**Product**

A 4U rack-mount fibre enclosure with a drawer that slides out and tilts down.

**Who needs it**

Data-centre installers, who must reach the backs of fibre cassettes from the front of a full rack.

**Fits**

- EIA-310 19-inch rack, 4U: 482.6 mm over the ears, under 450 mm between posts, at most 177.0 mm high.
- Twelve cassettes (288 fibres): bodies 35 mm wide, push pins in 6 mm holes 101.6 mm apart, flanges reaching 6 mm past the pins.
- Trunk jackets of 6 to 12 mm, entering near the rear from left, right or top.
- Separately designed doors: 3.5 mm hinge pins along the front and rear bottom edges, 195 mm either side of the middle; rear latches need two 33 x 12 mm top openings, 70 mm either side.

**Targets**

- Depth up to 450 mm without doors, at most 150 mm of it ahead of the posts.
- Empty mass up to 9 kg.
- Drawer travel at least 275 mm, then a tilt of at least 35 degrees.
- Stays level unaided at least 200 mm out, for cassette swaps without tools.
- Stays shut by itself.
- Slides with at most 50 N, fully loaded.
- Carries 4 kg of cassettes and cords. Hanging open, it also takes a 60 N hand on its front edge.
- Front stops hold a 100 N pull.
- Bend radius: stored slack at least 30 mm, patch cords at least 15 mm.
- Patch cords leave left or right, and their bends don't change as the drawer moves.
- A 50 N tug on one trunk doesn't reach its fibres.

**Environment**

- Indoor, dusty, unpowered.
- Plastics that slack or patch cords rest on: flame class V-0.
- Metalwork can be earthed.

**Volume and supply**

- 4,000 a year.
- We have a general sheet-metal shop with welding, machining and coating. Suppliers offer moulding, casting, extrusion, turned and headed parts, slides, springs and hardware.

---

**What the open drawer does to its supports**

Shut, the enclosure carries almost nothing. The hard case is the drawer hanging open with 4 kg (40 N) in it and a 60 N hand on its front edge. That hand is about 300 mm from whatever the drawer tips over, and the supports sit in the few millimetres left at its sides. The other demands are geometric: twelve bodies of 35 mm take 420 of the 450 mm between posts, and the two pin rows take most of the height.

**Slide, stop and tilt in one track**

Bought ball slides would give the travel, but each side would still need a hinge, a stop and something to keep the drawer level. I use a 6 mm pin at each rear corner of the drawer, running in a closed track in a moulded rail. A steel bar under each drawer edge rides on the rail's ledge. The track roof stops the rear from lifting while the drawer slides. After 310 mm the track turns upward, and the drawer tips 41 degrees over the rail's rounded nose.

The pin stands 19 mm behind the nose and 4 mm above it, a lever of 19.4 mm. The hand alone puts 60 x 297 / 19.4 / 2 = 460 N on each pin. With an estimated 250 N from the loaded drawer, I design for about 700 N a side.

A 38 mm lever would halve this. But its pin would rise to 34 mm above the pan's underside, and the cord trough passes over the rails with its underside below 30 mm. The short lever stays, and the parts have to take its load:

- The pin is 23MnB4 steel. Its 4.5 mm shank bends at about 700 x 2.45 / 8.95 = 190 MPa.
- The bar is S355, 5 x 8 mm. Alone it sees 700 x 19 / 53 = 250 MPa, against a yield of 355, before the sheet welded to it helps.
- The rail is PA6-GF30, glass-filled for strength at the nose, but that isn't enough without a steel core (see the check below).

**Level partway, and shut without a latch**

Cassette swaps need the drawer level, not hanging. A 2 mm step in the track roof catches the pins about 220 mm out, once the overhang has lifted them. Lifting the front frees them, so the hand already carries the drawer over the last stretch.

Near the rear of each track, part of the roof is a spring arm with a tooth that drops in front of the pin. The arm is 3 mm thick and about 34.6 mm long to the tooth, and lifts 2.4 mm: 1.5 x 3 x 2.4 / 34.6² = 0.9% strain. A separate spring and latch would add parts for the same job.

**Twelve cassettes in 4U**

A pitch of 35.3 mm leaves 0.3 mm between bodies. The lower pin row is at 59 mm and the upper at 160.6 mm, under a cover 172.7 mm high. The lower bar is the drawer floor's own upturned front. The upper bar and its posts are a second sheet, spot welded to it, with 1.7 mm between its top and the cover.

The spools lie on the drawer floor and end at 49 mm, below the cassette window, which starts at 66 mm. Their drum radius is 31 mm.

**Cords that move with the drawer**

A trough fixed to the housing would be simpler, but every patch cord would then need 310 mm of spare length inside the enclosure and would bend anew at its connector at each opening. The trough is therefore on the drawer, and is also its handle. The cords still need that spare length, but beyond the exits. It must be wider than the body to let cords out at the sides, so it sits ahead of the ears and its floor rises in a wave over the pan's sides. The exits have a 20 mm radius.

Eight curved fingers of at least 19.5 mm radius turn the cords. At each end a retainer with a long cap closes the exit to about 1 mm when slanted. Turned 18 degrees to level, it opens about 10 mm.

**Trunks**

Six U-shaped entries serve the left, right and top. The two on the left are open, with grommets; the others are knockouts. Trunks are tied to the pan's rear strip and to two bridges on the drawer, with a free loop between. A clamp outside each left entry grips the jacket in a V. With a single clamp, a tug on the other trunk would fall on its ties alone.

**Steel box and how it is made**

Pan, drawer plate and cassette frame are 1.5 mm DC01, and the cover is 1.5 mm S460MC. All are bent to a 1.5 mm inside radius, apart from the hem and the hinge curls, and powder coated. At 4,000 a year, cutting and bending need no dedicated press tools.

- The cover and drawer plate are turret punched, because they need knockouts, bridges and tapped collars. These stay clear of the bends.
- The pan and frame have only profiles and holes, so they are laser cut.
- The cover's walls run forward as feet inside the pan and hold the rails down. A 3 mm radius relieves each foot's root. The stress there is still an estimated 290 MPa, above DC01's yield of at most 280. The cover's S460MC yields at 460 or more, 1.6 times that stress; it is harder to bend, but takes the 1.5 mm radius.

Rails, spools, trough, fingers, retainers, grommets and clamp are injection moulded. Their shapes combine guides, pegs and ribs that would otherwise be separate parts. They need draft and even walls, and the spool has windows under its tabs so that no slides are needed. Spools are V-0 ABS; trough, fingers and retainers are V-0 PC-ABS. The clamp is PA6 and the grommets TPE.

The rails' rear screws pass through 5.5 x 3.4 mm slots, so that the nylon can shrink and swell.

**Bought parts**

Screws, nuts, clinched studs, heat-set inserts, serrated washers and the retainers' wave washers are standard. The rail screws are M3 x 8; their tips end just short of the rail's face and can't touch the drawer.

**Order of assembly**

1. Weld the frame and bars to the drawer plate, drill the pin holes in line, and coat.
2. Press in pins and studs; fit spools, trough, fingers and retainers.
3. Put the rails, with inserts, on the pins and lower everything into the pan. The tracks have no mouth, so this must come before the cover.
4. Lower the cover's feet between pan and rails, and screw all three together.
5. Fit the grommets. The clamps go on after racking.

**Check against the brief**

- **Rack fit:** met. Width is 482.6 mm over the ears and 447.9 mm over the rail screws; height is 174.7 mm including the rail noses. Fitted clamps stand 35 to 43 mm out of the walls, depending on the jacket, so they must come off before the box leaves the rack.
- **Cassettes and doors:** met; twelve places, and the hinge and latch positions as given.
- **Depth:** met; 410 mm, with 137 mm ahead of the posts.
- **Mass:** met; 7.9 kg.
- **Travel and tilt:** met; 310 mm and 41 degrees.
- **Level stop:** about 220 mm out, so the distance is met. Its hold is to be tested; I estimate that a 150 N pull can force the loaded drawer past it.
- **Staying shut:** to be tested; estimated at 9 to 14 N a side.
- **Sliding force:** to be tested as far as the catch, with under 40 N expected. Missed as a plain pull beyond it, because the front must be lifted. Would the buyer accept that lift? A catch that yields to 50 N could let go during a swap.
- **4 kg plus a 60 N hand:** missed on the estimates; to be tested after the change to the rails. The weakest spot is the root of the rail's nose, at about 100 MPa against 110 for damp nylon. Each nose needs a steel core, still to be worked out. The relief at the cover's foot, estimated at 290 MPa, has the margin of 1.5 that I want there: 1.5 x 290 = 435 MPa, against a yield of at least 460.
- **100 N pull:** met; 50 N on each pin, or 300 N with the loaded drawer's 250 N, far below the 700 N of the hanging case.
- **Bend radii:** met for slack, at 31 mm, and for patch cords over the fingers and exits, at 19.5 mm or more. Missed for the outermost cassettes, which have no finger: their cords can bear on a retainer's post, whose corners are only about 1 mm in radius. Frame, spools and trough move together, so cord bends at the connectors stay as laid. Missed beyond the exits: there the cords must follow the drawer, so their bends change, and they can bear on the square ends of the trough's back wall. The posts and those ends need guide faces of at least 15 mm radius, still to be worked out and then tested with cords in place, and the buyer must be asked whether bends may change beyond the exits.
- **Cord exits:** met; the trough is open at both ends, and its fingers lead half the cords each way.
- **Cable entries:** met on all three sides, but grommets are supplied only for the two on the left. The other four entries need them too, because an opened knockout leaves a bare sheet edge against the jacket.
- **Trunk tug:** to be tested for slip on the left; missed on the right and on top. Four clamps are needed, one for the trunk at each side entry. The model has only the two on the left; two for the right, with their screws and nuts, must be added, and will fit the holes that every entry has. On top a clamp would stand at least 35 mm up, into the rack unit above, so trunks there need a clamp inside the cover, still to be worked out.
- **V-0:** specified, but not shown yet. Each grade must be listed V-0 at its part's thinnest wall, down to 1.1 mm at the fingers' gussets.
- **Dust:** to be tested. Without doors the front is open, so the tests of sliding, catch and detents must include dusty tracks and ledges.
- **Earthing:** provided by bare lug holes, masked laps where pan and cover are screwed together, and a drawer stud. The masking of the laps isn't in the model yet. The installer adds the drawer's strap; resistance is to be tested.

There is no damper. A loaded drawer dropped from level would break the rails, so it has to be lowered by hand. A damper must be added to let it down gently if the hand slips; its size, and room for it, have to be worked out. The model that follows lacks the noses' steel cores, the guide faces, the clamps for trunks on the right and on top, four grommets, the laps' masking and the damper, and its release waits for all of them and for the buyer's answers. The drawer also can't be removed without its rails, which is the price of the simple closed track.

design.py (build123d, millimetres) builds the pieces and their assembly, and ends with product, the parts list, where each made piece names the folder of its shop programs. Its other words: bodies: what moves as one, the first standing still; joins: how the copies of a body hold; joints: a tree, each at 0 in the pose drawn; after: joints that move first; holds_by: the pair that keeps a setting, or hand, or load; stops: copies that meet at the end of a range; followers: pushed along until they touch; order: each copy with the way it comes from, and how far; show: about six seconds of the product at work; stands: false if it is held, hung or bolted down; mounted: what a wall, door or bench holds; limbs: a latch, tab or flap that bends as part of its piece; carries: the load of its use; yearly: how many are made in a year; spec: the ratings, loads, sizes and flows of such a product; turn: leaves its place by turning; tools: tool points with their payload. Part 1 of 2:

FILE: design.py
"""4U rack-mount fibre enclosure with a drawer that slides out and tilts down."""
from math import cos, radians, sin, tan

from build123d import *


# Sheet steel and mouldings
T, R = 1.5, 1.5  # thickness, inside radius of a bend
BEND = R + T
RELIEF = BEND + 0.5  # where a flange stops short of another bend
WALL, ROOT_R, DRAFT = 2.5, 1, 1
SLOPE = tan(radians(DRAFT))
M3, M4, M3_CLEAR, M4_CLEAR = 3, 4, 3.4, 4.5
PEG_D, PEG_H, PEG_HOLE = 4, 2.3, 4.4  # pegs against turning
COLLAR_H = 1.3  # of a tapped hole in the sheet

# Cover: y from its front edge, z from the pan's underside
RACK_Z = 191.7
HALF, DEPTH, HEIGHT, LIP_H = 220, 400, 172.7, 7.5
WALL_Z, FOOT_Y, FOOT_Z = 14, 22, 26  # the walls' feet stand on the rails, inside the pan
EAR_Y, EAR_Z, EAR_R = 125, (28, HEIGHT - LIP_H - 2), 3
U, U_HOLES = 44.45, (6.35, 22.225, 38.1)  # EIA-310
U_GAP = (4 * U - HEIGHT) / 2
EAR_X, SLOT_X, SLOT = 482.6 / 2, 465.1 / 2, (10.3, 7)  # EIA-310, for M6 or 12-24 screws
SLOT_Z = [z for u in range(4) for hole in U_HOLES if EAR_Z[0] < (z := u * U + hole - U_GAP) < EAR_Z[1]]
NICK_D, NICK_Z = 2, [u * U - U_GAP for u in (1, 2, 3)]  # in the ears' edges, between the units
ENTRY_Y, ENTRY_R, ENTRY_X, ENTRY_Z = 352, 21.5, 150, (58, 116)
ENTRY_L = DEPTH - ENTRY_Y
SLIT, BRIDGE, KNOCKOUT_D, KNOCKOUT_H = 1.5, 2.5, 22, 1.2
CLAMP_Y, CLAMP_PEG = 313, 6
LATCH_X, LATCH_Y, LATCH = 70, 368, (33, 12)  # for a rear door, which is no part of this design
LUG_Y, LUG_D, LUG_X, LUG_Z = 365, 4.5, (189, 198), (153, 162)  # bare, each for an M4 ring lug

# Pan
PAN_X, PAN_H, PAN_FRONT, PAN_REAR, PAN_CHAMFER = HALF + T, 24, -6.5, 396, 10
CORNER_X, CORNER_Y = 207, 15  # the floor's front corners are cut out
STRIP_W, STRIP_H, TIE_Z = 177, 14, 9.5
TIE_SLOT, TIE_PITCH = (26, 4), 48
TAB_X, TAB_W, TAB_H = 109, 12, 7.5
KNUCKLE_X, KNUCKLE_W, KNUCKLE_R, KNUCKLE_ANGLE = 195, 14, 2, 270
SCREW_Y, SCREW_Z = (31, 94, 243, 389), 18
SCREW_SLOT = 5.5  # under the two rear washers, for the nylon rail's shrinkage and swelling
SERRATED = (3.2, 6, 0.8)
LIP_SLIT = EAR_Z[1], HEIGHT - LIP_H
FOOT_R = 3  # at the root of the foot, which carries the open drawer

# Rails: the drawer rides on a ledge, and tips over its nose
TILT, TRAVEL = 41, 310
RAIL_X, RAIL_H, RAIL_FRONT, RAIL_REAR, RAIL_WEB, SIDE_PLAY = 214.2, 25, -8, PAN_REAR - 1, 2, 0.7
RAIL_W = HALF - T - RAIL_X  # from its face to the cover's foot
LEDGE_W, LEDGE_Z, NOSE_Y, NOSE_R, NOSE_Z = 6, 3.5, -4, 2, -2
NOSE_BEVEL, NOSE_COVE, POCKET_R = TILT + 1, 1.2, 3  # the bevel lies as the loaded drawer hangs
PIN_D, PIN_HEAD, PIN_EDGE, SHANK_D, KNURL = 6, 4.5, 0.8, 4.5, 0.04
PIN_PLAY, STOP_PLAY = 0.6, 0.2
PIN_LEVER, PIN_RISE = 19, 4  # the pin behind and above the nose
SHUT_Y, PIN_Z = NOSE_Y + PIN_LEVER + TRAVEL, LEDGE_Z + PIN_RISE  # the pin when the drawer is shut
TRACK_H = PIN_D + PIN_PLAY
ROOF_Z = PIN_Z + TRACK_H / 2
INSERT_D, INSERT_L, INSERT_BOSS = 4, 4, 10
CATCH_Y, CATCH_H, CATCH_L, CATCH_RAMP = 102, 2, 10, 20  # a step in the track's roof
DETENT_Y, DETENT_T, DETENT_GAP = SHUT_Y - 38, 3, 1.5  # a spring arm and its root
DETENT_W = RAIL_W - 0.5  # it rises clear of the cover's foot
DETENT_LIFT, DETENT_IN, DETENT_OUT = 2.4, 25, 57  # the tooth's ramps, in degrees

# Drawer: y from the frame's face, z as when it is shut
DRAWER_X, PLATE_Z, PLATE_L, BAR_X = RAIL_X - SIDE_PLAY, 13, 224, 208
PLATE_X = DRAWER_X - 0.5  # its cut edges stay clear of the rails
REST_Y = 207  # lies on the nose when the drawer is out
PIN_Y = REST_Y + PIN_LEVER
ARM_W, ARM_H, ARM_R = 5, PLATE_Z - T - LEDGE_Z, 0.5  # bright flat bars under the edges
ARM_L = PIN_Y + PIN_RISE - RELIEF
HEM_R, HEM_L = 2.5, 8  # an open hem under the rear edge
HEM_X, HEM_Y = DRAWER_X - ARM_W, PLATE_L - HEM_R - T
TIE_X, TIE_Y, TIE = 108, 207, (17, 6, 3)
BAYS, PITCH = 12, 35.3
BAY_X = [(i - (BAYS - 1) / 2) * PITCH for i in range(BAYS)]
BAY_Z, BAY_SPAN, BAY_D, BAY_RIM = 59, 101.6, 6, 7  # for the cassettes' push pins
WINDOW_Z = BAY_Z + BAY_RIM, BAY_Z + BAY_SPAN - BAY_RIM
MOUNT_Z = 45.5  # the row of finger screws
EARTH_Z = 26  # a bare stud behind the lower bar, for the installer's earth strap
FRAME_Z, FLANGE = 169.5, 16
POST_X, POST_L, POST_SET, POST_Z, POST_TAB = 217.5, 25, 4.5, 27, 18
CLIP_W, CLIP_Z = 1.5, HEIGHT - LIP_H - 2  # the return's top corner is cut back to pass the cover's lip
LAP_Z, SOLE_L, SOLE_Z = 17, 28, 22  # where the posts are welded on

# Spools; their hooks and tabs bear fibre and a fingertip, not a hand
SPOOL_X, SPOOL_Y, SPOOL_R, SPOOL_H, SPOOL_PEG = 109.5, 127, 52, 36, 18
DRUM_R, DRUM_WALL, SPOOL_TAB_R, SPOOL_TAB_W = 31, 2, 46, 10
HOOK_R, HOOK_W, HOOK_LEAN = (38.5, 51), 16, 2

# Trough, fingers and retainers
TROUGH_L, TROUGH_FALL, TROUGH_ROOT = 97, 2, 3
TROUGH_Z = BAY_Z - BAY_RIM - 0.5  # its wall ends under the cassettes' flanges
FLOOR_Z, CREST_X, WAVE_R, WAVE_UP, WAVE_DOWN = 15, 221, 20, 58, 75
RIM_X, RIM_L, RIM_T = 215, 8, 2
TROUGH_HOLE = 5  # leaves room for shrinkage across the row
SHELF_X, SHELF_L, SHELF_SCREW = 4.6 * PITCH, 28, 20  # a shelf, screwed under the drawer's floor
SHELF_HOLES = [(k * PITCH, SHELF_SCREW) for k in (-4, -2, 0, 2, 4)]
KEEL_T, KEEL_Z, KEEL_FULL, KEEL_L = 1.8, 3, 10, 88  # ribs under shelf and floor
FOOT, SEAT, BOSS_R = 3, 8, 5.5  # a finger's foot, and the boss under its screw
RIB_T, RIB_ANGLES = 2.2, (-15, -75)
FINGER_L, FINGER_R, FINGER_LIP, FINGER_OFF, FINGER_PEG = 88, 19.5, 26.5, 3, 16
GUSSET_R, GUSSET_L, GUSSET_T = 9, 45, (1.9, 1.1)
RETAINER_L, RETAINER_POST, RETAINER_CAP, RETAINER_TURN = 88, (15, 12), (64, 14, 9), 18
RETAINER_OFF, RETAINER_PEG, RETAINER_WALL, RETAINER_SEAT = 1.8, 7, 1.8, 4
WAVE, WAVE_GAP = (4.3, 9, 0.5), 0.6  # DIN 137 B, set by its lock nut until the retainer turns stiffly

# Cable entry
GROMMET_LAP, GROMMET_BAR, GROMMET_GRIP = 3, 4, 0.2
MEMBRANE, MEMBRANE_D, MEMBRANE_X, SCORE = 1.2, 26, 7, (1, 0.25)
CLAMP, CLAMP_WALL, SADDLE_H, CAP_H = (17, 27), 2, 22, 11
CLAMP_SCREW, CLAMP_BOSS, CLAMP_PILOT = 9.7, 6.8, 2
CABLE_W, CABLE_Z, JAW_T = 12.4, (6, 12.7), 3.5  # the V's root and the tongue's end: grips a jacket of 6 to 12

SIDES = (-1, 1)
ON_BASE = (Align.CENTER, Align.CENTER, Align.MIN)


def bent(plane, length, *middle):
    """Sheet along a middle line on the plane, bent at each corner."""
    with BuildPart() as sheet:
        with BuildSketch(plane):
            with BuildLine():
                FilletPolyline(*middle, radius=R + T / 2)
            trace(line_width=T)
        extrude(amount=length)
    return sheet.part


def across(x):
    """The plane at x, with y to the right and z up."""
    return Plane.YZ.offset(x)


def facing(y):
    """The plane at y, with x to the right and z up; it looks forward."""
    return Plane.XZ.offset(-y)


def u_shape(r, length=ENTRY_L):
    """A cable entry: round toward -x, square at the housing's rear edge."""
    with BuildSketch() as shape:
        with BuildLine():
            Polyline((0, -r), (length, -r), (length, r), (0, r))
            CenterArc((0, 0), r, 90, 180)
        make_face()
    return shape.sketch


def knockout_slit():
    """A U-shaped blank hangs on three bridges."""
    with BuildSketch() as slit:
        add(u_shape(ENTRY_R))
        add(u_shape(ENTRY_R - SLIT), mode=Mode.SUBTRACT)
        with Locations((ENTRY_L / 2, 0)):
            Rectangle(BRIDGE, 3 * ENTRY_R, mode=Mode.SUBTRACT)
        with Locations((-ENTRY_R, 0)):
            Rectangle(3 * SLIT, BRIDGE, mode=Mode.SUBTRACT)
    return slit.sketch


def screw_holes():
    """For a rail's screws: two holes in front place it, two slots behind let it grow."""
    with BuildSketch() as holes:
        with Locations([(y, SCREW_Z) for y in SCREW_Y[:2]]):
            Circle(M3_CLEAR / 2)
        with Locations([(y, SCREW_Z) for y in SCREW_Y[2:]]):
            SlotOverall(SCREW_SLOT, M3_CLEAR)
    return holes.sketch


def entry(x, z, outward):
    """The outside of the cover at a cable entry, with x toward the rear."""
    return Plane((x, ENTRY_Y, z), (0, 1, 0), outward)


OPEN_ENTRIES = [entry(-HALF, z, (-1, 0, 0)) for z in ENTRY_Z]
SHUT_ENTRIES = [entry(HALF, z, (1, 0, 0)) for z in ENTRY_Z] + [entry(s * ENTRY_X, HEIGHT, (0, 0, 1)) for s in SIDES]


def make_cover():
    x, z, wall_y = HALF - T / 2, HEIGHT - T / 2, EAR_Y + BEND
    with BuildPart() as cover:
        # Right wall, the overhang's lip and the rack ear
        add(bent(facing(DEPTH), DEPTH - wall_y, (0, z), (x, z), (x, WALL_Z)))
        add(bent(facing(wall_y), wall_y, (0, z), (x, z), (x, HEIGHT - LIP_H)))
        # The wall's foot runs on forward inside the pan's side
        with Locations((HALF - T, FOOT_Y, WALL_Z)):
            Box(T, wall_y - FOOT_Y, FOOT_Z - WALL_Z, align=Align.MIN)
        add(bent(Plane.XY.offset(EAR_Z[0]), EAR_Z[1] - EAR_Z[0], (x, wall_y + T), (x, EAR_Y + T / 2), (EAR_X, EAR_Y + T / 2)))
        fillet(cover.edges().filter_by(Axis.Y).group_by(Axis.X)[-1], EAR_R)
        with BuildSketch(facing(EAR_Y)):
            with Locations([(SLOT_X, z) for z in SLOT_Z]):
                SlotOverall(*SLOT)
            with Locations([(EAR_X, z) for z in NICK_Z]):
                Circle(NICK_D / 2)
        extrude(amount=-T, mode=Mode.SUBTRACT)
        with BuildSketch(across(HALF)):
            add(screw_holes())
            with Locations([(LUG_Y, z) for z in LUG_Z]):
                Circle(LUG_D / 2)
            # The slits beside the ear end round
            with Locations((wall_y, sum(LIP_SLIT) / 2)):
                Circle((LIP_SLIT[1] - LIP_SLIT[0]) / 2)
            with Locations((wall_y, FOOT_Z)):
                Rectangle(FOOT_R, EAR_Z[0] - FOOT_Z, align=Align.MIN)
                Circle(FOOT_R, align=Align.MIN)
        with BuildSketch(Plane.XY.offset(HEIGHT)):
            with Locations((LATCH_X, LATCH_Y)):
                RectangleRounded(*LATCH, 1)
            with Locations([(x, LUG_Y) for x in LUG_X]):
                Circle(LUG_D / 2)
        extrude(amount=-T, mode=Mode.SUBTRACT)
        mirror(about=Plane.YZ)
        # Cable entries, each with a screw hole and a peg hole for the clamp
        with BuildSketch(*OPEN_ENTRIES):
            add(u_shape(ENTRY_R))
        with BuildSketch(*SHUT_ENTRIES):
            add(knockout_slit())
        with BuildSketch(*OPEN_ENTRIES, *SHUT_ENTRIES):
            with Locations((CLAMP_Y - ENTRY_Y, 0)):
                Circle(M3_CLEAR / 2)
            with Locations((CLAMP_Y - CLAMP_PEG - ENTRY_Y, 0)):
                Circle(PEG_HOLE / 2)
        extrude(amount=-T, mode=Mode.SUBTRACT)
        # A round knockout is pressed into each blank
        with BuildSketch(*SHUT_ENTRIES):
            Circle(KNOCKOUT_D / 2)
        extrude(amount=-T - KNOCKOUT_H)
        with BuildSketch(*SHUT_ENTRIES):
            Circle(KNOCKOUT_D / 2)
        extrude(amount=-KNOCKOUT_H, mode=Mode.SUBTRACT)
    return cover.part


def make_pan():
    x, z = PAN_X - T / 2, T / 2
    with BuildPart() as pan:
        add(bent(facing(PAN_REAR), PAN_REAR - PAN_FRONT, (0, z), (x, z), (x, PAN_H)))
        chamfer(pan.edges().filter_by(Axis.X).group_by(Axis.Z)[-1].sort_by(Axis.Y)[0], PAN_CHAMFER)
        with BuildSketch(across(PAN_X)):
            add(screw_holes())
        extrude(amount=-T, mode=Mode.SUBTRACT)
        # Room for the rail's nose
        with Locations((CORNER_X, PAN_FRONT, 0)):
            Box(PAN_X - CORNER_X, CORNER_Y - PAN_FRONT, RELIEF, align=Align.MIN, mode=Mode.SUBTRACT)
        # Tie strip for the trunk cables
        y = PAN_REAR + R + T / 2
        add(bent(across(0), STRIP_W / 2, (PAN_REAR - T, z), (y, z), (y, STRIP_H)))
        with BuildSketch(facing(PAN_REAR + BEND)):
            with Locations((0, TIE_Z)), GridLocations(TIE_PITCH, 0, 4, 1):
                RectangleRounded(*TIE_SLOT, 1)
        extrude(amount=T, mode=Mode.SUBTRACT)
        # Tabs and curled hinge knuckles, on which doors can be hung
        for edge, out in ((PAN_FRONT, -1), (PAN_REAR, 1)):
            y = edge + out * (R + T / 2)
            add(bent(across(TAB_X - TAB_W / 2), TAB_W, (edge - out * T, z), (y, z), (y, TAB_H)))
            with BuildSketch(facing(edge)):
                with Locations((KNUCKLE_X, z)):
                    Rectangle(KNUCKLE_W, T)
            revolve(axis=Axis((0, edge, T + KNUCKLE_R), (out, 0, 0)), revolution_arc=KNUCKLE_ANGLE)
        mirror(about=Plane.YZ)
    return pan.part


def rail_outline(inset=0):
    """The rail from the side; its foremost corner is cut back like the pan's."""
    with BuildSketch() as outline:
        with Locations((RAIL_FRONT + inset, T + inset)):
            Rectangle(RAIL_REAR - RAIL_FRONT - 2 * inset, RAIL_H - T - 2 * inset, align=Align.MIN)
        chamfer(outline.vertices().group_by(Axis.X)[0].sort_by(Axis.Y)[-1], PAN_CHAMFER - 0.6 * inset)
    return outline.sketch


def track(rim=0):
    # The pin runs straight, then swings up about the nose to the tilt stop
    nose, lever, short = Vector(NOSE_Y, LEDGE_Z), Vector(PIN_LEVER, PIN_RISE), PIN_PLAY / 2 - STOP_PLAY
    roof, end = ROOF_Z + rim, CATCH_Y + CATCH_L
    with BuildSketch() as path:
        SlotCenterPoint(nose + lever + ((TRAVEL - short) / 2, 0), nose + lever, TRACK_H + 2 * rim)
        with BuildLine(mode=Mode.PRIVATE):
            swing = CenterArc(nose, lever.length, lever.get_angle(Vector(1, 0)), TILT)
        SlotArc(swing, PIN_D + 2 * (STOP_PLAY + rim))
        # The overhanging drawer lifts its pins into this catch, and stays there until a hand takes its weight
        Polygon((CATCH_Y - rim, roof), (end + CATCH_RAMP, roof), (end, roof + CATCH_H), (CATCH_Y - rim, roof + CATCH_H), align=None)
    return path.sketch


def detent_arm():
    # A length of the track's roof is a spring arm, whose tooth drops in front of the pin
    crest_z, ramp = PIN_Z + PIN_D / 2 - DETENT_LIFT, radians(DETENT_OUT)
    crest_y, high = SHUT_Y - (PIN_D / 2 + STOP_PLAY) / sin(ramp) + (crest_z - PIN_Z) / tan(ramp), ROOF_Z - crest_z
    tip_y, lead, top = crest_y + high / tan(ramp), high / tan(radians(DETENT_IN)), ROOF_Z + DETENT_T
    with BuildSketch() as arm:
        Polygon((DETENT_Y - WALL, ROOF_Z), (crest_y - lead, ROOF_Z), (crest_y, crest_z), (tip_y, ROOF_Z), (tip_y, top), (DETENT_Y - WALL, top), align=None)
    return arm.sketch


def ledge():
    """Its nose is rounded and bevelled, and reaches down through the pan's corner."""
    tip_z, heel = LEDGE_Z - (NOSE_Y - RAIL_FRONT) * tan(radians(NOSE_BEVEL)), CORNER_Y - 0.2
    with BuildPart() as strip:
        with BuildSketch(Plane.XY.offset(RAIL_W)):
            Polygon((RAIL_FRONT, NOSE_Z), (0, NOSE_Z), (heel, 0), (heel, T), (RAIL_REAR, T), (RAIL_REAR, LEDGE_Z), (NOSE_Y, LEDGE_Z), (RAIL_FRONT, tip_z), align=None)
        extrude(amount=-RAIL_W - LEDGE_W, taper=DRAFT / 2)
        fillet(strip.edges().sort_by_distance((NOSE_Y, LEDGE_Z, 0))[0], NOSE_R)
    return strip.part


def make_rail_right():
    """Sketched from the side; z runs outward from its face, and the cover's foot lies on its back."""
    back, screws, tail = Plane.XY.offset(RAIL_W), [(y, SCREW_Z) for y in SCREW_Y], SHUT_Y + TRACK_H / 2 + WALL
    window_l, window_h = detent_arm().bounding_box().max.X + DETENT_GAP - DETENT_Y, ROOF_Z + DETENT_T + DETENT_LIFT + 0.7 - PIN_Z
    with BuildPart() as rail:
        with BuildSketch(back):
            add(rail_outline())
            with Locations((RAIL_FRONT, NOSE_Z)):
                Rectangle(NOSE_Y - RAIL_FRONT, LEDGE_Z - NOSE_Z, align=Align.MIN)
        extrude(amount=-RAIL_W, taper=DRAFT)
        add(ledge())
        face = rail.faces().sort_by_distance((0, PIN_Z, 0))[0]
        fillet([edge for edge in face.edges() if edge.center().Y < LEDGE_Z], NOSE_COVE)
        # The cove stays in the nose's root; along the ledge it is cut back to the arm's corner
        with BuildSketch(Plane.YZ):
            with Locations((LEDGE_Z, 0)):
                RectangleRounded(ARM_H, LEDGE_W, ARM_R, align=(Align.MIN, Align.MAX))
        extrude(amount=RAIL_REAR, both=True, mode=Mode.SUBTRACT)
        # A flat web stands over the track, with a boss for each insert
        with BuildSketch() as pocket:
            add(rail_outline(WALL + 0.5))
            fillet(pocket.vertices().group_by(Axis.X)[0], POCKET_R)
            with Locations((FOOT_Y, ROOF_Z)):
                Rectangle(RAIL_REAR, RAIL_H, align=Align.MIN)
            with Locations((FOOT_Y, 0)):
                Rectangle(RAIL_REAR, ROOF_Z + WALL, align=Align.MIN, mode=Mode.SUBTRACT)
            add(track(WALL), mode=Mode.SUBTRACT)
            with Locations((DETENT_Y - 2 * WALL, PIN_Z)):
                Rectangle(window_l + 3 * WALL, window_h - DETENT_GAP, align=Align.MIN, mode=Mode.SUBTRACT)
            with Locations(screws):
                Circle(INSERT_BOSS / 2, mode=Mode.SUBTRACT)
        extrude(amount=RAIL_W - RAIL_WEB, mode=Mode.SUBTRACT)
        with BuildSketch(back):
            add(track())
            with Locations((tail, PIN_Z)):
                RectangleRounded(RAIL_REAR - WALL - tail, TRACK_H, ROOT_R, align=(Align.MIN, Align.CENTER))
        extrude(amount=-RAIL_W, taper=-DRAFT / 2, mode=Mode.SUBTRACT)
        with Locations(screws):
            Hole(INSERT_D / 2)
        # The track's floor reaches under the cover's foot, which holds the rail down
        with BuildSketch(back):
            add(rail_outline())
            with Locations((FOOT_Y - 0.5, WALL_Z)):
                Rectangle(RAIL_REAR, RAIL_H, align=Align.MIN, mode=Mode.SUBTRACT)
        extrude(amount=T)
        with BuildSketch(Plane.YZ):
            with Locations((T, RAIL_W + T)):
                Rectangle(R * 2**0.5, R * 2**0.5, rotation=45)
        extrude(amount=RAIL_REAR, both=True, mode=Mode.SUBTRACT)
        # The detent stands in a window; under it the track's floor still guides the pin's tip
        with BuildSketch():
            with Locations((DETENT_Y, PIN_Z - 0.5)):
                Rectangle(window_l, window_h + 0.5, align=Align.MIN)
        extrude(amount=RAIL_W + T, taper=DRAFT / 2, mode=Mode.SUBTRACT)
        with BuildSketch(Plane.XY.offset(DETENT_W)):
            add(detent_arm())
        extrude(amount=-DETENT_W, taper=DRAFT / 2)
    return rail.part


def make_rail_left():
    return mirror(make_rail_right(), Plane.XY)

def make_plate():
    """The drawer's floor; its front stands up as the lower cassette bar."""
    y, z, lap = T / 2, PLATE_Z - T / 2, DRAWER_X - 1.5 * T
    length, wide, high = TIE
    with BuildPart() as plate:
        with Locations((0, RELIEF, PLATE_Z - T)):
            Box(PLATE_X, HEM_Y - RELIEF, T, align=Align.MIN)
        add(bent(across(0), BAR_X, (y, WINDOW_Z[0]), (y, z), (REST_Y, z)))
        # The hem ties the two arms together, and rounds the rear edge for the cables
        with BuildSketch(across(0)):
            with Locations((HEM_Y - HEM_L / 2, PLATE_Z - T - HEM_R)):
                SlotCenterToCenter(HEM_L, 2 * (HEM_R + T))
                SlotCenterToCenter(HEM_L, 2 * HEM_R, mode=Mode.SUBTRACT)
            split(bisect_by=Plane.YZ.offset(HEM_Y - HEM_L))
        extrude(amount=HEM_X)
        # The bar's end turns back, as a lap for the post
        add(bent(Plane.XY.offset(LAP_Z), WINDOW_Z[0] - LAP_Z, (0, y), (lap, y), (lap, POST_L - BEND)))
        # Bridge for a cable tie
        with Locations((TIE_X, TIE_Y, z)):
            Box(length, wide, T, mode=Mode.SUBTRACT)
        with BuildSketch(facing(TIE_Y)):
            for top, mode in ((PLATE_Z, Mode.ADD), (PLATE_Z - T, Mode.SUBTRACT)):
                with Locations((TIE_X, top)):
                    Trapezoid(length, high, 45, align=(Align.CENTER, Align.MIN), mode=mode)
                    Rectangle(length, T, align=(Align.CENTER, Align.MAX), mode=mode)
        extrude(amount=wide / 2, both=True)
        # Holes for a spool's stud and peg
        with Locations((SPOOL_X, SPOOL_Y, PLATE_Z)):
            Hole(M4 / 2)
            with Locations((0, SPOOL_PEG)):
                Hole(PEG_HOLE / 2)
        mirror(about=Plane.YZ)
        # Tapped collars for the screws of the fingers and of the trough's shelf
        with Locations([Pos(x, T, MOUNT_Z) * Rot(X=-90) for x in BAY_X[1:-1]] + [Pos(*at, PLATE_Z) for at in SHELF_HOLES]):
            Cylinder((M4 + T) / 2, COLLAR_H, align=ON_BASE)
            Hole(M4 / 2, T)
        # A push-pin hole in each bay, the retainers' pivots and the earth stud's hole
        with BuildSketch(facing(0)):
            with Locations([(x, BAY_Z) for x in BAY_X]):
                Circle(BAY_D / 2)
            with Locations([(BAY_X[i], MOUNT_Z) for i in (0, -1)]):
                Circle(M4_CLEAR / 2)
            with Locations((0, EARTH_Z)):
                Circle(M4 / 2)
        extrude(amount=-T, mode=Mode.SUBTRACT)
    return plate.part


def make_arm():
    """The drawer's side edge and runner; the pin's hole is at the origin."""
    with BuildPart() as arm:
        with BuildSketch(facing(PIN_RISE)):
            RectangleRounded(ARM_W, ARM_H, ARM_R)
        extrude(amount=ARM_L)
        with Locations(Plane.YZ):
            Hole(SHANK_D / 2)
    return arm.part


def make_pin():
    # Its knurled shank is pressed in from outside, until the head seats on the arm
    with BuildPart() as pin:
        Cylinder(PIN_D / 2, PIN_HEAD, align=ON_BASE)
        fillet(pin.edges().sort_by(Axis.Z)[-1], PIN_EDGE)
        with Locations((0, 0, -ARM_W)):
            Cylinder(SHANK_D / 2 + KNURL, ARM_W, align=ON_BASE)
    return pin.part


def make_frame():
    """The upper cassette bar and its two posts."""
    x, y, z, high = DRAWER_X - T / 2, T / 2, FRAME_Z - T / 2, FRAME_Z - RELIEF
    with BuildPart() as frame:
        add(bent(across(0), DRAWER_X - RELIEF, (y, WINDOW_Z[1]), (y, z), (FLANGE, z)))
        add(bent(Plane.XY.offset(WINDOW_Z[1]), high - WINDOW_Z[1], (0, y), (x, y), (x, POST_L - BEND)))
        with Locations((DRAWER_X - T, POST_SET, LAP_Z)):
            Box(T, POST_L - BEND - POST_SET, high - LAP_Z, align=Align.MIN)
        # Its foot lies on the drawer's floor
        add(bent(facing(POST_SET + SOLE_L), SOLE_L, (x, SOLE_Z), (x, PLATE_Z + T / 2), (DRAWER_X - FLANGE, PLATE_Z + T / 2)))
        # The post's return stands up behind the top flange
        add(bent(Plane.XY.offset(POST_Z), FRAME_Z - POST_Z, (x, POST_TAB), (x, POST_L - T / 2), (POST_X, POST_L - T / 2)))
        with Locations((POST_X - CLIP_W, POST_L - T, CLIP_Z)):
            Box(CLIP_W, T, FRAME_Z - CLIP_Z, align=Align.MIN, mode=Mode.SUBTRACT)
        mirror(about=Plane.YZ)
        with BuildSketch(facing(0)):
            with Locations([(x, BAY_Z + BAY_SPAN) for x in BAY_X]):
                Circle(BAY_D / 2)
        extrude(amount=-T, mode=Mode.SUBTRACT)
    return frame.part


def frustum(foot, top, high):
    """A tapered block on the x axis; foot and top are (from x, to x, width)."""
    with BuildPart() as block:
        for z, (x0, x1, wide) in ((0, foot), (high, top)):
            with BuildSketch(Plane.XY.offset(z)):
                with Locations(((x0 + x1) / 2, 0)):
                    Rectangle(x1 - x0, wide)
        loft()
    return block.part


def spool_windows():
    """The room under the tabs and hooks, which opens through the base."""
    high, lean, inside = SPOOL_H - WALL, SPOOL_H * SLOPE, HOOK_R[1] - WALL
    tab = frustum((DRUM_R - 0.6 - lean, SPOOL_TAB_R + 1 + lean, SPOOL_TAB_W + 1 + 2 * lean), (DRUM_R - 0.6, SPOOL_TAB_R + 1, SPOOL_TAB_W + 1), high)
    hook = frustum((HOOK_R[0] - 1 - lean, inside, HOOK_W + 1), (HOOK_R[0] - 1, inside - HOOK_LEAN, SPOOL_TAB_W + 1.5), high)
    return [p * tab for p in PolarLocations(0, 4)] + [p * hook for p in PolarLocations(0, 4, 45)]


def make_spool():
    bore, lean = DRUM_R - DRUM_WALL, SPOOL_H * SLOPE
    with BuildPart() as spool:
        with BuildSketch(Plane.XZ) as section:
            Polygon((M4_CLEAR / 2, 0), (SPOOL_R, 0), (SPOOL_R, WALL), (DRUM_R + lean, WALL), (DRUM_R, SPOOL_H),
                    (bore, SPOOL_H), (bore - lean, WALL), (M4_CLEAR / 2, WALL), align=None)
            fillet(section.vertices().group_by(Axis.Y)[1].sort_by(Axis.X)[1:3], ROOT_R)
        revolve(axis=Axis.Z)
        # Four tabs reach out from the drum, four hooks reach in from the rim
        with BuildSketch(Plane.XY.offset(SPOOL_H)):
            for turn in (0, 90):
                RectangleRounded(2 * SPOOL_TAB_R, SPOOL_TAB_W, 3, rotation=turn)
            Circle(DRUM_R - DRUM_WALL / 2, mode=Mode.SUBTRACT)
        extrude(amount=-WALL)
        with PolarLocations(0, 4, 45):
            add(frustum((*HOOK_R, HOOK_W), (HOOK_R[0] + lean, HOOK_R[1] - HOOK_LEAN, SPOOL_TAB_W), SPOOL_H))
        add(spool_windows(), mode=Mode.SUBTRACT)
        with Locations((0, SPOOL_PEG, -T)):
            Cylinder(PEG_D / 2, T, align=ON_BASE)
    return spool.part


def trough_floor(below=0):
    """The right half of the floor's section: flat, up in a wave, and over the crest to the exit."""
    up = radians(WAVE_UP)
    flat, crest = CREST_X - 2 * WAVE_R * sin(up), FLOOR_Z + WAVE_R * (1 - 2 * cos(up))
    with BuildLine() as line:
        Line((0, FLOOR_Z - below), (flat, FLOOR_Z - below))
        CenterArc((flat, FLOOR_Z + WAVE_R), WAVE_R + below, -90, WAVE_UP)
        CenterArc((CREST_X, crest), WAVE_R - below, 90 + WAVE_UP, -WAVE_UP - WAVE_DOWN)
    return line.wire()


def above_floor(x, z):
    """The right half of all that lies above the floor's underside, out to x and up to z."""
    top, under = trough_floor(), trough_floor(WALL)
    with BuildSketch() as area:
        with BuildLine():
            add(under)
            Polyline(under @ 1, top @ 1, (x, (top @ 1).Y), (x, z), (0, z), under @ 0)
        make_face()
    return area.sketch


FALL = Vector(0, -cos(radians(TROUGH_FALL)), -sin(radians(TROUGH_FALL)))  # the floor falls forward, as draft
SHELF_TOP = (SHELF_L, PLATE_Z - T - SHELF_L * SLOPE / 2), (0, PLATE_Z - T)


def trough_rib():
    """Deepest under the wall; it runs out into the floor and the shelf."""
    floor, shelf = FLOOR_Z - WALL + 0.1, PLATE_Z - T - WALL + 0.1
    with BuildPart() as rib:
        with BuildSketch(Plane.XY.offset(FLOOR_Z)):
            Rectangle(KEEL_T, 2 * TROUGH_L)
        extrude(amount=-FLOOR_Z, taper=DRAFT / 2)
        with BuildSketch(across(0)):
            Polygon((-KEEL_L, floor + KEEL_L * FALL.Z), (-2 * KEEL_FULL, KEEL_Z), (KEEL_FULL, KEEL_Z), (SHELF_L - 1, shelf - WALL), (SHELF_L - 1, shelf), (-1, shelf), (-1, floor), align=None)
        extrude(amount=KEEL_T, both=True, mode=Mode.INTERSECT)
    return rib.part


def make_trough():
    top, under = trough_floor(), trough_floor(WALL)
    tip = top @ 1
    with BuildPart() as trough:
        with BuildSketch(facing(0)):
            with BuildLine():
                add([top, under])
                Line(top @ 0, under @ 0)
                Line(tip, under @ 1)
            make_face()
        extrude(amount=TROUGH_L, dir=FALL)
        with BuildSketch(facing(0)):
            add(above_floor(tip.X + 0.5, TROUGH_Z))
        extrude(amount=WALL, dir=FALL)
        # A cove along the floor's root
        with BuildSketch(across(0)):
            with Locations((0.1 - WALL - TROUGH_ROOT, FLOOR_Z - 0.3 + TROUGH_ROOT)):
                Rectangle(TROUGH_ROOT + 1, TROUGH_ROOT + 1, align=(Align.MIN, Align.MAX))
                Circle(TROUGH_ROOT, mode=Mode.SUBTRACT)
        sweep(path=facing(0) * top.trim(0, 0.97))
        # A rim stiffens each wing
        with BuildSketch(facing(0)):
            for inset, mode in ((0, Mode.ADD), (RIM_T, Mode.SUBTRACT)):
                with Locations((RIM_X, tip.Y + 0.2)):
                    Rectangle(tip.X - RIM_X - inset, TROUGH_Z - tip.Y - 0.5 - inset, align=Align.MIN, mode=mode)
        extrude(amount=-RIM_L, taper=DRAFT)
        with BuildSketch(facing(0)):
            with Locations([(x, MOUNT_Z) for x in BAY_X if x > 0]):
                Circle(TROUGH_HOLE / 2)
            with Locations([(x, MOUNT_Z - FINGER_PEG) for x in BAY_X[:-1] if x > 0]):
                Circle(PEG_HOLE / 2)
            # The retainer's peg swings in a slot
            with BuildLine(mode=Mode.PRIVATE):
                swing = CenterArc((BAY_X[-1], MOUNT_Z), RETAINER_PEG, 0, -RETAINER_TURN)
            SlotArc(swing, PEG_HOLE)
        extrude(amount=WALL, mode=Mode.SUBTRACT)
        # Ribs run from under the floor back to a shelf, so that the trough serves as the drawer's grip
        with BuildSketch(across(0)):
            Polygon((-WALL, FLOOR_Z - 1), (-WALL, PLATE_Z - T - WALL), (SHELF_L, PLATE_Z - T - WALL), *SHELF_TOP, (0, FLOOR_Z - 1), align=None)
        extrude(amount=SHELF_X)
        with Locations([(x, 0) for x in BAY_X[:-1] if x > 0]):
            add(trough_rib())
        mirror(about=Plane.YZ)
        with BuildSketch():
            with Locations(SHELF_HOLES):
                Circle(TROUGH_HOLE / 2)
        extrude(amount=PLATE_Z, mode=Mode.SUBTRACT)
    return trough.part


def finger_sector():
    """The quarter that a left finger fills, opening toward its tip."""
    with BuildPart() as sector:
        with BuildSketch():
            with Locations((-FINGER_OFF, 0)):
                Rectangle(FINGER_LIP + 5, FINGER_LIP + 5, align=(Align.MIN, Align.MAX))
        extrude(amount=FINGER_L, taper=-DRAFT / 2)
    return sector.part


def make_finger_left():
    """Cords come down on its right and leave to the left. The screw is at the origin."""
    centre, neck = Vector(-FINGER_OFF, 0, 0), FINGER_L - WALL
    tip_r = FINGER_R + neck * SLOPE
    with BuildPart() as finger:
        # Foot, blade and lip
        with BuildSketch(Plane.XZ.shift_origin(centre)) as section:
            Polygon((0, 0), (FINGER_R, 0), (tip_r, neck), (FINGER_LIP, neck), (FINGER_LIP, FINGER_L),
                    (tip_r - WALL, FINGER_L), (FINGER_R - WALL, FOOT), (0, FOOT), align=None)
            rows = section.vertices().group_by(Axis.Y)
            fillet([rows[1].sort_by(Axis.X)[-1], rows[2].sort_by(Axis.X)[0]], ROOT_R)
        revolve(axis=Axis(centre, (0, 0, 1)))
        add(finger_sector(), mode=Mode.INTERSECT)
        fillet(finger.faces().filter_by(GeomType.CYLINDER)[0].edges().filter_by(GeomType.CIRCLE, reverse=True), 1.5)
        # Boss, two ribs from it to the blade, and the gusset
        Cylinder(BOSS_R, FOOT, align=ON_BASE)
        Cone(BOSS_R, BOSS_R - SEAT * SLOPE, SEAT, align=ON_BASE)
        with Locations([Pos(centre) * Rot(Z=angle) for angle in RIB_ANGLES]):
            add(frustum((BOSS_R, FINGER_R - 1, RIB_T), (BOSS_R, FINGER_R - 1, RIB_T - 2 * SEAT * SLOPE), SEAT))
        with Locations(Pos(centre) * Rot(Z=-45)):
            add(frustum((GUSSET_R, FINGER_R - 1, GUSSET_T[0]), (FINGER_R - WALL + 0.3, FINGER_R - 0.5, GUSSET_T[1]), GUSSET_L))
        Hole(M4_CLEAR / 2)
        with Locations((0, -FINGER_PEG, -PEG_H)):
            Cylinder(PEG_D / 2, PEG_H, align=ON_BASE)
    return finger.part


def make_finger_right():
    return mirror(make_finger_left(), Plane.YZ)


def retainer_post():
    with BuildPart() as post:
        with BuildSketch():
            with Locations((RETAINER_OFF, 0)):
                RectangleRounded(*RETAINER_POST, 1)
        extrude(amount=RETAINER_L, taper=-DRAFT / 2)
    return post.part


def make_retainer():
    """A channel that turns on the screw in its foot: slanted it keeps the cords in, level it lets cords and cassettes pass."""
    (wide, high), (length, middle, end) = RETAINER_POST, RETAINER_CAP
    with BuildPart() as retainer:
        with BuildSketch(Plane.XY.offset(RETAINER_L)):
            with Locations((RETAINER_OFF, 0)):
                Rectangle(wide + 2, middle)
                with GridLocations(length - end, 0, 2, 1):
                    Circle(end / 2)
            make_hull()
        extrude(amount=-WALL)
        add(retainer_post())
        with BuildSketch(Plane.XY.offset(RETAINER_SEAT)):
            with Locations((RETAINER_OFF - RETAINER_WALL, 0)):
                Rectangle(wide, high - 2 * RETAINER_WALL)
        hollow = extrude(amount=RETAINER_L, taper=-DRAFT / 2, mode=Mode.PRIVATE)
        add(hollow & retainer_post(), mode=Mode.SUBTRACT)
        Hole(M4_CLEAR / 2)
        with Locations((RETAINER_PEG, 0, -PEG_H)):
            Cylinder(PEG_D / 2, PEG_H, align=ON_BASE)
    return retainer.part


def make_grommet():
    """Its groove pinches the wall; the cable is pushed through the scored membrane."""
    groove, middle = T - GROMMET_GRIP, Plane.XY.offset(-T / 2)
    with BuildPart() as grommet:
        with BuildSketch(middle.offset(groove / 2)):
            add(u_shape(ENTRY_R + GROMMET_LAP))
        extrude(amount=WALL)
        with BuildSketch(middle):
            add(u_shape(ENTRY_R))
        extrude(amount=groove / 2)
        with BuildSketch(middle.offset(MEMBRANE / 2)):
            add(u_shape(ENTRY_R - WALL, ENTRY_L - GROMMET_BAR))
        extrude(amount=2 * WALL, mode=Mode.SUBTRACT)
        with BuildSketch(middle.offset(MEMBRANE / 2)):
            with Locations((MEMBRANE_X, 0)):
                Circle(MEMBRANE_D / 2)
                Circle(MEMBRANE_D / 2 - SCORE[0], mode=Mode.SUBTRACT)
                for turn in (0, 90):
                    Rectangle(MEMBRANE_D - SCORE[0], SCORE[0], rotation=turn)
        extrude(amount=-SCORE[1], mode=Mode.SUBTRACT)
        mirror(about=middle)
    return grommet.part


def clamp_block(high):
    with BuildPart() as block:
        with BuildSketch():
            RectangleRounded(*CLAMP, 3)
        extrude(amount=high, taper=-DRAFT / 2)
    return block.part


def clamp_shell(high):
    # An open box with two screw bosses and two thick jaws; the cable runs along x
    with BuildPart() as shell:
        add(clamp_block(high))
        with BuildSketch(Plane.XY.offset(WALL)):
            RectangleRounded(CLAMP[0] - 2 * CLAMP_WALL, CLAMP[1] - 2 * CLAMP_WALL, 1)
        extrude(amount=high, taper=-DRAFT / 2, mode=Mode.SUBTRACT)
        with GridLocations(0, 2 * CLAMP_SCREW, 1, 2):
            Cone(CLAMP_BOSS / 2, CLAMP_BOSS / 2 - high * SLOPE, high, align=ON_BASE)
        with BuildSketch():
            with GridLocations(CLAMP[0] - JAW_T - 1, 0, 2, 1):
                Rectangle(JAW_T - 1, CABLE_W - 0.4)
        extrude(amount=high, taper=DRAFT / 2)
    return shell.part


def cored(d, deep):
    """A moulded hole that opens upward."""
    return Solid.make_cone(d / 2, d / 2 + deep * SLOPE, deep)


def saddle_cores():
    """The bosses are hollow under their pilot holes."""
    return [Pos(0, s * CLAMP_SCREW, SADDLE_H / 2) * Rot(X=180) * cored(M3, SADDLE_H / 2) for s in SIDES]


def make_saddle():
    half, knee = CABLE_W / 2, CABLE_Z[0] + CABLE_W / 2
    mouth = half + (SADDLE_H - knee) * SLOPE / 2
    with BuildPart() as saddle:
        add(clamp_shell(SADDLE_H))
        with BuildSketch(Plane.YZ) as notch:
            Polygon((0, CABLE_Z[0]), (half, knee), (mouth, SADDLE_H), (-mouth, SADDLE_H), (-half, knee), align=None)
            fillet(notch.vertices().sort_by(Axis.Y)[0], 2)
        extrude(amount=CLAMP[0], both=True, mode=Mode.SUBTRACT)
        Hole(M3_CLEAR / 2)
        add(saddle_cores(), mode=Mode.SUBTRACT)
        with GridLocations(0, 2 * CLAMP_SCREW, 1, 2):
            with Locations((0, 0, SADDLE_H / 2)):
                add(cored(CLAMP_PILOT, SADDLE_H / 2), mode=Mode.SUBTRACT)
        with Locations((-CLAMP_PEG, 0, -T)):
            Cylinder(PEG_D / 2, T, align=ON_BASE)
    return saddle.part


def make_cap():
    """Two tongues enter the saddle's notches and press the jacket."""
    with BuildPart() as cap:
        add(clamp_shell(CAP_H))
        with BuildSketch(Plane.XY.offset(CAP_H)):
            with GridLocations(CLAMP[0] - JAW_T + 0.2, 0, 2, 1):
                Rectangle(JAW_T - 0.4, CABLE_W - 0.7)
        extrude(amount=SADDLE_H - CABLE_Z[1], taper=DRAFT / 2)
        fillet(cap.edges().filter_by(Axis.Y).group_by(Axis.Z)[-1], 0.5)
        with GridLocations(0, 2 * CLAMP_SCREW, 1, 2):
            add(cored(M3_CLEAR, CAP_H), mode=Mode.SUBTRACT)
    return cap.part


def make_ring(bore, d, high):
    # A washer, without its teeth or waves
    with BuildPart() as ring:
        Cylinder(d / 2, high, align=ON_BASE)
        Hole(bore / 2)
    return ring.part


def make_insert():
    # Heat-set, without its knurl
    with BuildPart() as insert:
        Cylinder(INSERT_D / 2, INSERT_L, align=(Align.CENTER, Align.CENTER, Align.MAX))
        Hole(M3 / 2)
    return insert.part


def make_stud(d, length):
    # Its flush head is clinched into the sheet
    with BuildPart() as stud:
        Cylinder(d / 2, length, align=ON_BASE)
    return stud.part


def make_nut(d, flats, high, ring=0):
    """ring: the height of a nylon insert."""
    with BuildPart() as nut:
        with BuildSketch():
            RegularPolygon(flats / 2, 6, major_radius=False)
        extrude(amount=high)
        Cylinder(flats / 2 - 0.2, high + ring, align=ON_BASE)
        Hole(d / 2)
    return nut.part


def make_button_screw(d, length, head_d, head_h, key):
    with BuildPart() as screw:
        Cylinder(head_d / 2, head_h, align=ON_BASE)
        fillet(screw.edges().sort_by(Axis.Z)[-1], head_h - 0.2)
        with Locations((0, 0, -length)):
            Cylinder(d / 2, length, align=ON_BASE)
        with BuildSketch(Plane.XY.offset(head_h)):
            RegularPolygon(key / 2, 6, major_radius=False)
        extrude(amount=-key / 2, mode=Mode.SUBTRACT)
    return screw.part


def make_screw(d, length, head_d, head_h):
    """Pan head with a cross recess."""
    with BuildPart() as screw:
        Cylinder(head_d / 2, head_h, align=ON_BASE)
        fillet(screw.edges().sort_by(Axis.Z)[-1], head_h / 2)
        with Locations((0, 0, -length)):
            Cylinder(d / 2, length, align=ON_BASE)
        with BuildSketch(Plane.XY.offset(head_h)):
            Rectangle(d, d / 4)
            Rectangle(d / 4, d)
        extrude(amount=-head_h / 2, mode=Mode.SUBTRACT)
    return screw.part


if __name__ == "__main__":
    rack = Pos(Z=RACK_Z)
    drawer = rack * Pos(0, NOSE_Y, LEDGE_Z) * Rot(X=TILT) * Pos(0, -REST_Y, -LEDGE_Z)
    mounts = [drawer * facing(-WALL).location * Pos(x, MOUNT_Z) for x in BAY_X]
    spools = [drawer * Pos(s * SPOOL_X, SPOOL_Y, PLATE_Z) for s in SIDES]
    clamps = [rack * place.location * Pos(CLAMP_Y - ENTRY_Y, 0) for place in OPEN_ENTRIES]
    finger_left, finger_right, retainer = make_finger_left(), make_finger_right(), make_retainer()
    sides = [rack * Pos(0, y, SCREW_Z) * Plane((0, 0, 0), (0, 1, 0), (s, 0, 0)).location for s in SIDES for y in SCREW_Y]
    pivots = [mounts[i] * Pos(Z=-WALL - T) * Rot(X=180) for i in (0, 11)]
    earth = drawer * Pos(Z=EARTH_Z) * Rot(X=-90)
    spool, grommet, arm, pin = make_spool(), make_grommet(), make_arm(), make_pin()
    saddle, saddle_nut, cap = make_saddle(), make_nut(M3, 5.5, 2.4, 1.6), make_cap()
    button_screw, shelf_screw = make_button_screw(M3, 8, 5.7, 1.65, 2), make_button_screw(M4, 6, 7.6, 2.2, 2.5)
    finger_screw, cap_screw = make_screw(M4, 16, 8, 3.1), make_screw(2.9, 25, 5.5, 2.4)
    insert, serrated, wave = make_insert(), make_ring(*SERRATED), make_ring(*WAVE)
    stud, nut, lock_nut = make_stud(M4, 8), make_nut(M4, 7, 3.2), make_nut(M4, 7, 3.2, 1.8)

    assembly = Compound(children=[
        rack * make_cover(),  # Cover-1
        rack * make_pan(),  # Pan-1
        rack * across(-RAIL_X).location * make_rail_left(),  # Left rail-1
        rack * across(RAIL_X).location * make_rail_right(),  # Right rail-1
        *[place * Pos(Z=HALF - T) * insert for place in sides],  # Rail insert
        *[place * Pos(Z=PAN_X) * serrated for place in sides],  # Rail washer
        *[place * Pos(Z=PAN_X + SERRATED[2]) * button_screw for place in sides],  # Rail screw
        *[rack * place.location * grommet for place in OPEN_ENTRIES],  # Grommet
        *[place * saddle for place in clamps],  # Clamp saddle
        *[place * Pos(Z=WALL) * button_screw for place in clamps],  # Saddle screw
        *[place * Pos(Z=-T) * Rot(X=180) * saddle_nut for place in clamps],  # Saddle nut
        *[place * Pos(Z=SADDLE_H + CAP_H) * Rot(Y=180) * cap for place in clamps],  # Clamp cap
        *[place * Pos(0, s * CLAMP_SCREW, SADDLE_H + CAP_H) * cap_screw for place in clamps for s in SIDES],  # Cap screw
        drawer * make_plate(),  # Drawer plate-1
        drawer * make_frame(),  # Cassette frame-1
        *[drawer * Pos(s * (DRAWER_X - ARM_W / 2), PIN_Y, PIN_Z) * arm for s in SIDES],  # Pivot arm
        *[drawer * Pos(s * DRAWER_X, PIN_Y, PIN_Z) * Rot(Y=90 * s) * pin for s in SIDES],  # Pivot pin
        earth * stud,  # Earth stud-1
        earth * Pos(Z=T) * nut,  # Earth nut-1
        *[place * spool for place in spools],  # Spool
        *[place * Pos(Z=-T) * stud for place in spools],  # Spool stud
        *[place * Pos(Z=WALL) * nut for place in spools],  # Spool nut
        drawer * make_trough(),  # Trough-1
        *[drawer * Pos(*at, PLATE_Z - T - WALL) * Rot(X=180) * shelf_screw for at in SHELF_HOLES],  # Shelf screw
        *[place * finger_left for place in mounts[1:5]],  # Left finger
        *[place * finger_right for place in mounts[7:11]],  # Right finger
        *[mounts[i] * Rot(Z=turn) * retainer for i, turn in ((0, 180 + RETAINER_TURN), (11, -RETAINER_TURN))],  # Retainer
        *[place * Pos(Z=SEAT) * finger_screw for place in mounts[1:5] + mounts[7:11]],  # Finger screw
        *[mounts[i] * Pos(Z=RETAINER_SEAT) * finger_screw for i in (0, 11)],  # Retainer screw
        *[place * wave for place in pivots],  # Retainer washer
        *[place * Pos(Z=WAVE_GAP) * lock_nut for place in pivots],  # Retainer nut
    ])


def copies(name, count):
    return [f"{name}-{i + 1}" for i in range(count)]


def made(folder, material, finish):
    return {"folder": folder, "material": material, "finish": finish}


def detent(name, rail, side):
    """The spring arm in a rail; side: the way from the rail's face to its back."""
    return {"name": name, "of": rail, "at": [side * (RAIL_X + RAIL_W / 2), DETENT_Y, RACK_Z + ROOF_Z + DETENT_T / 2], "axis": [1, 0, 0], "range": [0, 4],
            "box": [[DETENT_Y + 0.1, PIN_Z, min(0, side * RAIL_W) - 0.1], [SHUT_Y - 0.5, ROOF_Z + DETENT_T + DETENT_GAP / 2, max(0, side * RAIL_W) + 0.1]]}


def swivel(name, copy, side):
    """A retainer turns up from its slant until it is level."""
    return {"name": name, "type": "hinge", "on": "drawer", "moves": name, "at": hanging(side * BAY_X[-1], 0, MOUNT_Z), "axis": AHEAD,
            "range": sorted([0, side * RETAINER_TURN]), "holds_by": [copy, "Trough-1"]}


def hanging(x, y, z):
    """Where a point of the drawer is when it hangs."""
    return list(Vector(x, NOSE_Y, RACK_Z + LEDGE_Z) + Vector(AHEAD) * (REST_Y - y) + Vector(UP) * (z - LEDGE_Z))


STEEL, POWDER, BLACK = "steel DC01", "#454644 paint", "#343532 plastic"
UP = [0, -sin(radians(TILT)), cos(radians(TILT))]  # square to the tilted drawer
AHEAD = [0, -cos(radians(TILT)), -sin(radians(TILT))]
BEHIND, UNDER = [-v for v in AHEAD], [-v for v in UP]
GRIP = hanging(0, -90, FLOOR_Z + 90 * FALL.Z)
FINGERS = copies("Left finger", 4) + copies("Right finger", 4)
GUIDE_SCREWS = copies("Finger screw", 8) + copies("Retainer screw", 2)
STUDS, INSERTS = ["Earth stud-1", *copies("Spool stud", 2)], copies("Rail insert", 8)
WELDED = ["Cassette frame-1", *copies("Pivot arm", 2)]
product = {
    "name": "4U rack-mount fibre enclosure",
    "yearly": 4000,
    "pieces": {
        "Cover": made("cover", "steel S460MC", POWDER),  # the roots of its feet carry the open drawer
        "Pan": made("pan", STEEL, POWDER),
        "Drawer plate": made("plate", STEEL, POWDER),
        "Cassette frame": made("frame", STEEL, POWDER),
        "Pivot arm": made("arm", "structural steel S355", POWDER),
        "Pivot pin": made("pin", "bolt steel 23MnB4", "zinc steel"),
        "Left rail": made("rail_left", "PA6-GF30", BLACK),  # both in its bearing grade, with PTFE
        "Right rail": made("rail_right", "PA6-GF30", BLACK),
        "Spool": made("spool", "ABS V0", BLACK),
        "Trough": made("trough", "PC-ABS V0", BLACK),
        "Left finger": made("finger_left", "PC-ABS V0", BLACK),
        "Right finger": made("finger_right", "PC-ABS V0", BLACK),
        "Retainer": made("retainer", "PC-ABS V0", BLACK),
        "Grommet": made("grommet", "TPE", BLACK),
        "Clamp saddle": made("saddle", "PA6", "black plastic"),
        "Clamp cap": made("cap", "PA6", "black plastic"),
        "Rail screw": {"bought": "ISO7380 M3x8", "finish": "blackened steel"},
        "Rail washer": {"bought": "serrated lock washer DIN 6798 A 3.2", "material": "spring steel", "finish": "blackened steel", "grams": 0.1},
        "Rail insert": {"bought": "INSERT M3x4"},
        "Saddle screw": {"bought": "ISO7380 M3x8", "finish": "blackened steel"},
        "Saddle nut": {"bought": "ISO10511 M3", "finish": "blackened steel"},
        "Cap screw": {"bought": "TAPPING 2.9x25", "finish": "blackened steel"},
        "Spool stud": {"bought": "STUD M4x8", "finish": "zinc steel"},
        "Spool nut": {"bought": "ISO4032 M4", "finish": "zinc steel"},
        "Finger screw": {"bought": "ISO7045 M4x16", "finish": "zinc steel"},
        "Shelf screw": {"bought": "ISO7380 M4x6", "finish": "zinc steel"},
        "Retainer screw": {"bought": "ISO7045 M4x16", "finish": "zinc steel"},
        "Retainer washer": {"bought": "DIN137 M4"},
        "Retainer nut": {"bought": "ISO10511 M4", "finish": "zinc steel"},
        "Earth stud": {"bought": "STUD M4x8", "finish": "zinc steel"},
        "Earth nut": {"bought": "ISO4032 M4", "finish": "zinc steel"},
    },
    "bodies": {
        "housing": ["Cover-1"],
        "drawer": ["Drawer plate-1", *WELDED, *STUDS, "Earth nut-1", "Trough-1", *copies("Shelf screw", 5), *FINGERS, *GUIDE_SCREWS,
                   *[copy for name in ("Pivot pin", "Spool", "Spool nut", "Retainer washer", "Retainer nut") for copy in copies(name, 2)]],
        "left retainer": ["Retainer-1"],
        "right retainer": ["Retainer-2"],
    },
    "joins": [
        *[[copy, "Drawer plate-1", "weld"] for copy in WELDED],  # the frame by spot welds; the arms by stitches along their inner faces and at the hem
        *[[f"Pivot pin-{i}", f"Pivot arm-{i}", "press"] for i in (1, 2)],
        *[[stud, "Drawer plate-1", "press"] for stud in STUDS],
        *[[insert, "Left rail-1" if i < 4 else "Right rail-1", "press"] for i, insert in enumerate(INSERTS)],  # set hot, flush with the rail's back
        *[[grommet, "Cover-1", "clamp"] for grommet in copies("Grommet", 2)],
    ],
    # Shut, the two detents hold the drawer. Pulled, it stops level at the catches, with its cassettes in reach; a hand lifts its front
    # to pass them, carries it right out and lowers it over the noses, on which it only lies, to its stop
    # The tracks have no mouth: the drawer comes out with its rails
    "joints": [{"name": "drawer", "type": "turn-slide", "on": "housing", "moves": "drawer", "at": [0, NOSE_Y, RACK_Z + LEDGE_Z], "axis": [0, 1, 0], "about": [1, 0, 0],
                "range": {"slide": [0, TRAVEL], "turn": [-TILT, 0]}, "after": {"drawer.turn": -TILT}, "holds_by": "hand"},
               swivel("left retainer", "Retainer-1", -1), swivel("right retainer", "Retainer-2", 1)],
    "limbs": [detent("left detent", "Left rail-1", -1), detent("right detent", "Right rail-1", 1)],
    "followers": [
        {"joint": "left detent", "between": ["left detent", "Pivot pin-1"], "toward": -1},
        {"joint": "right detent", "between": ["right detent", "Pivot pin-2"], "toward": -1},
    ],
    "stops": [
        *[{"joint": joint, "at": at, "between": ["Pivot pin-2", "Right rail-1"]} for joint, at in (("drawer.turn", 0), ("drawer.slide", 0), ("drawer.slide", TRAVEL))],
        *[{"joint": "left retainer", "at": at, "between": ["Retainer-1", "Trough-1"]} for at in (0, -RETAINER_TURN)],
        *[{"joint": "right retainer", "at": at, "between": ["Retainer-2", "Trough-1"]} for at in (0, RETAINER_TURN)],
    ],
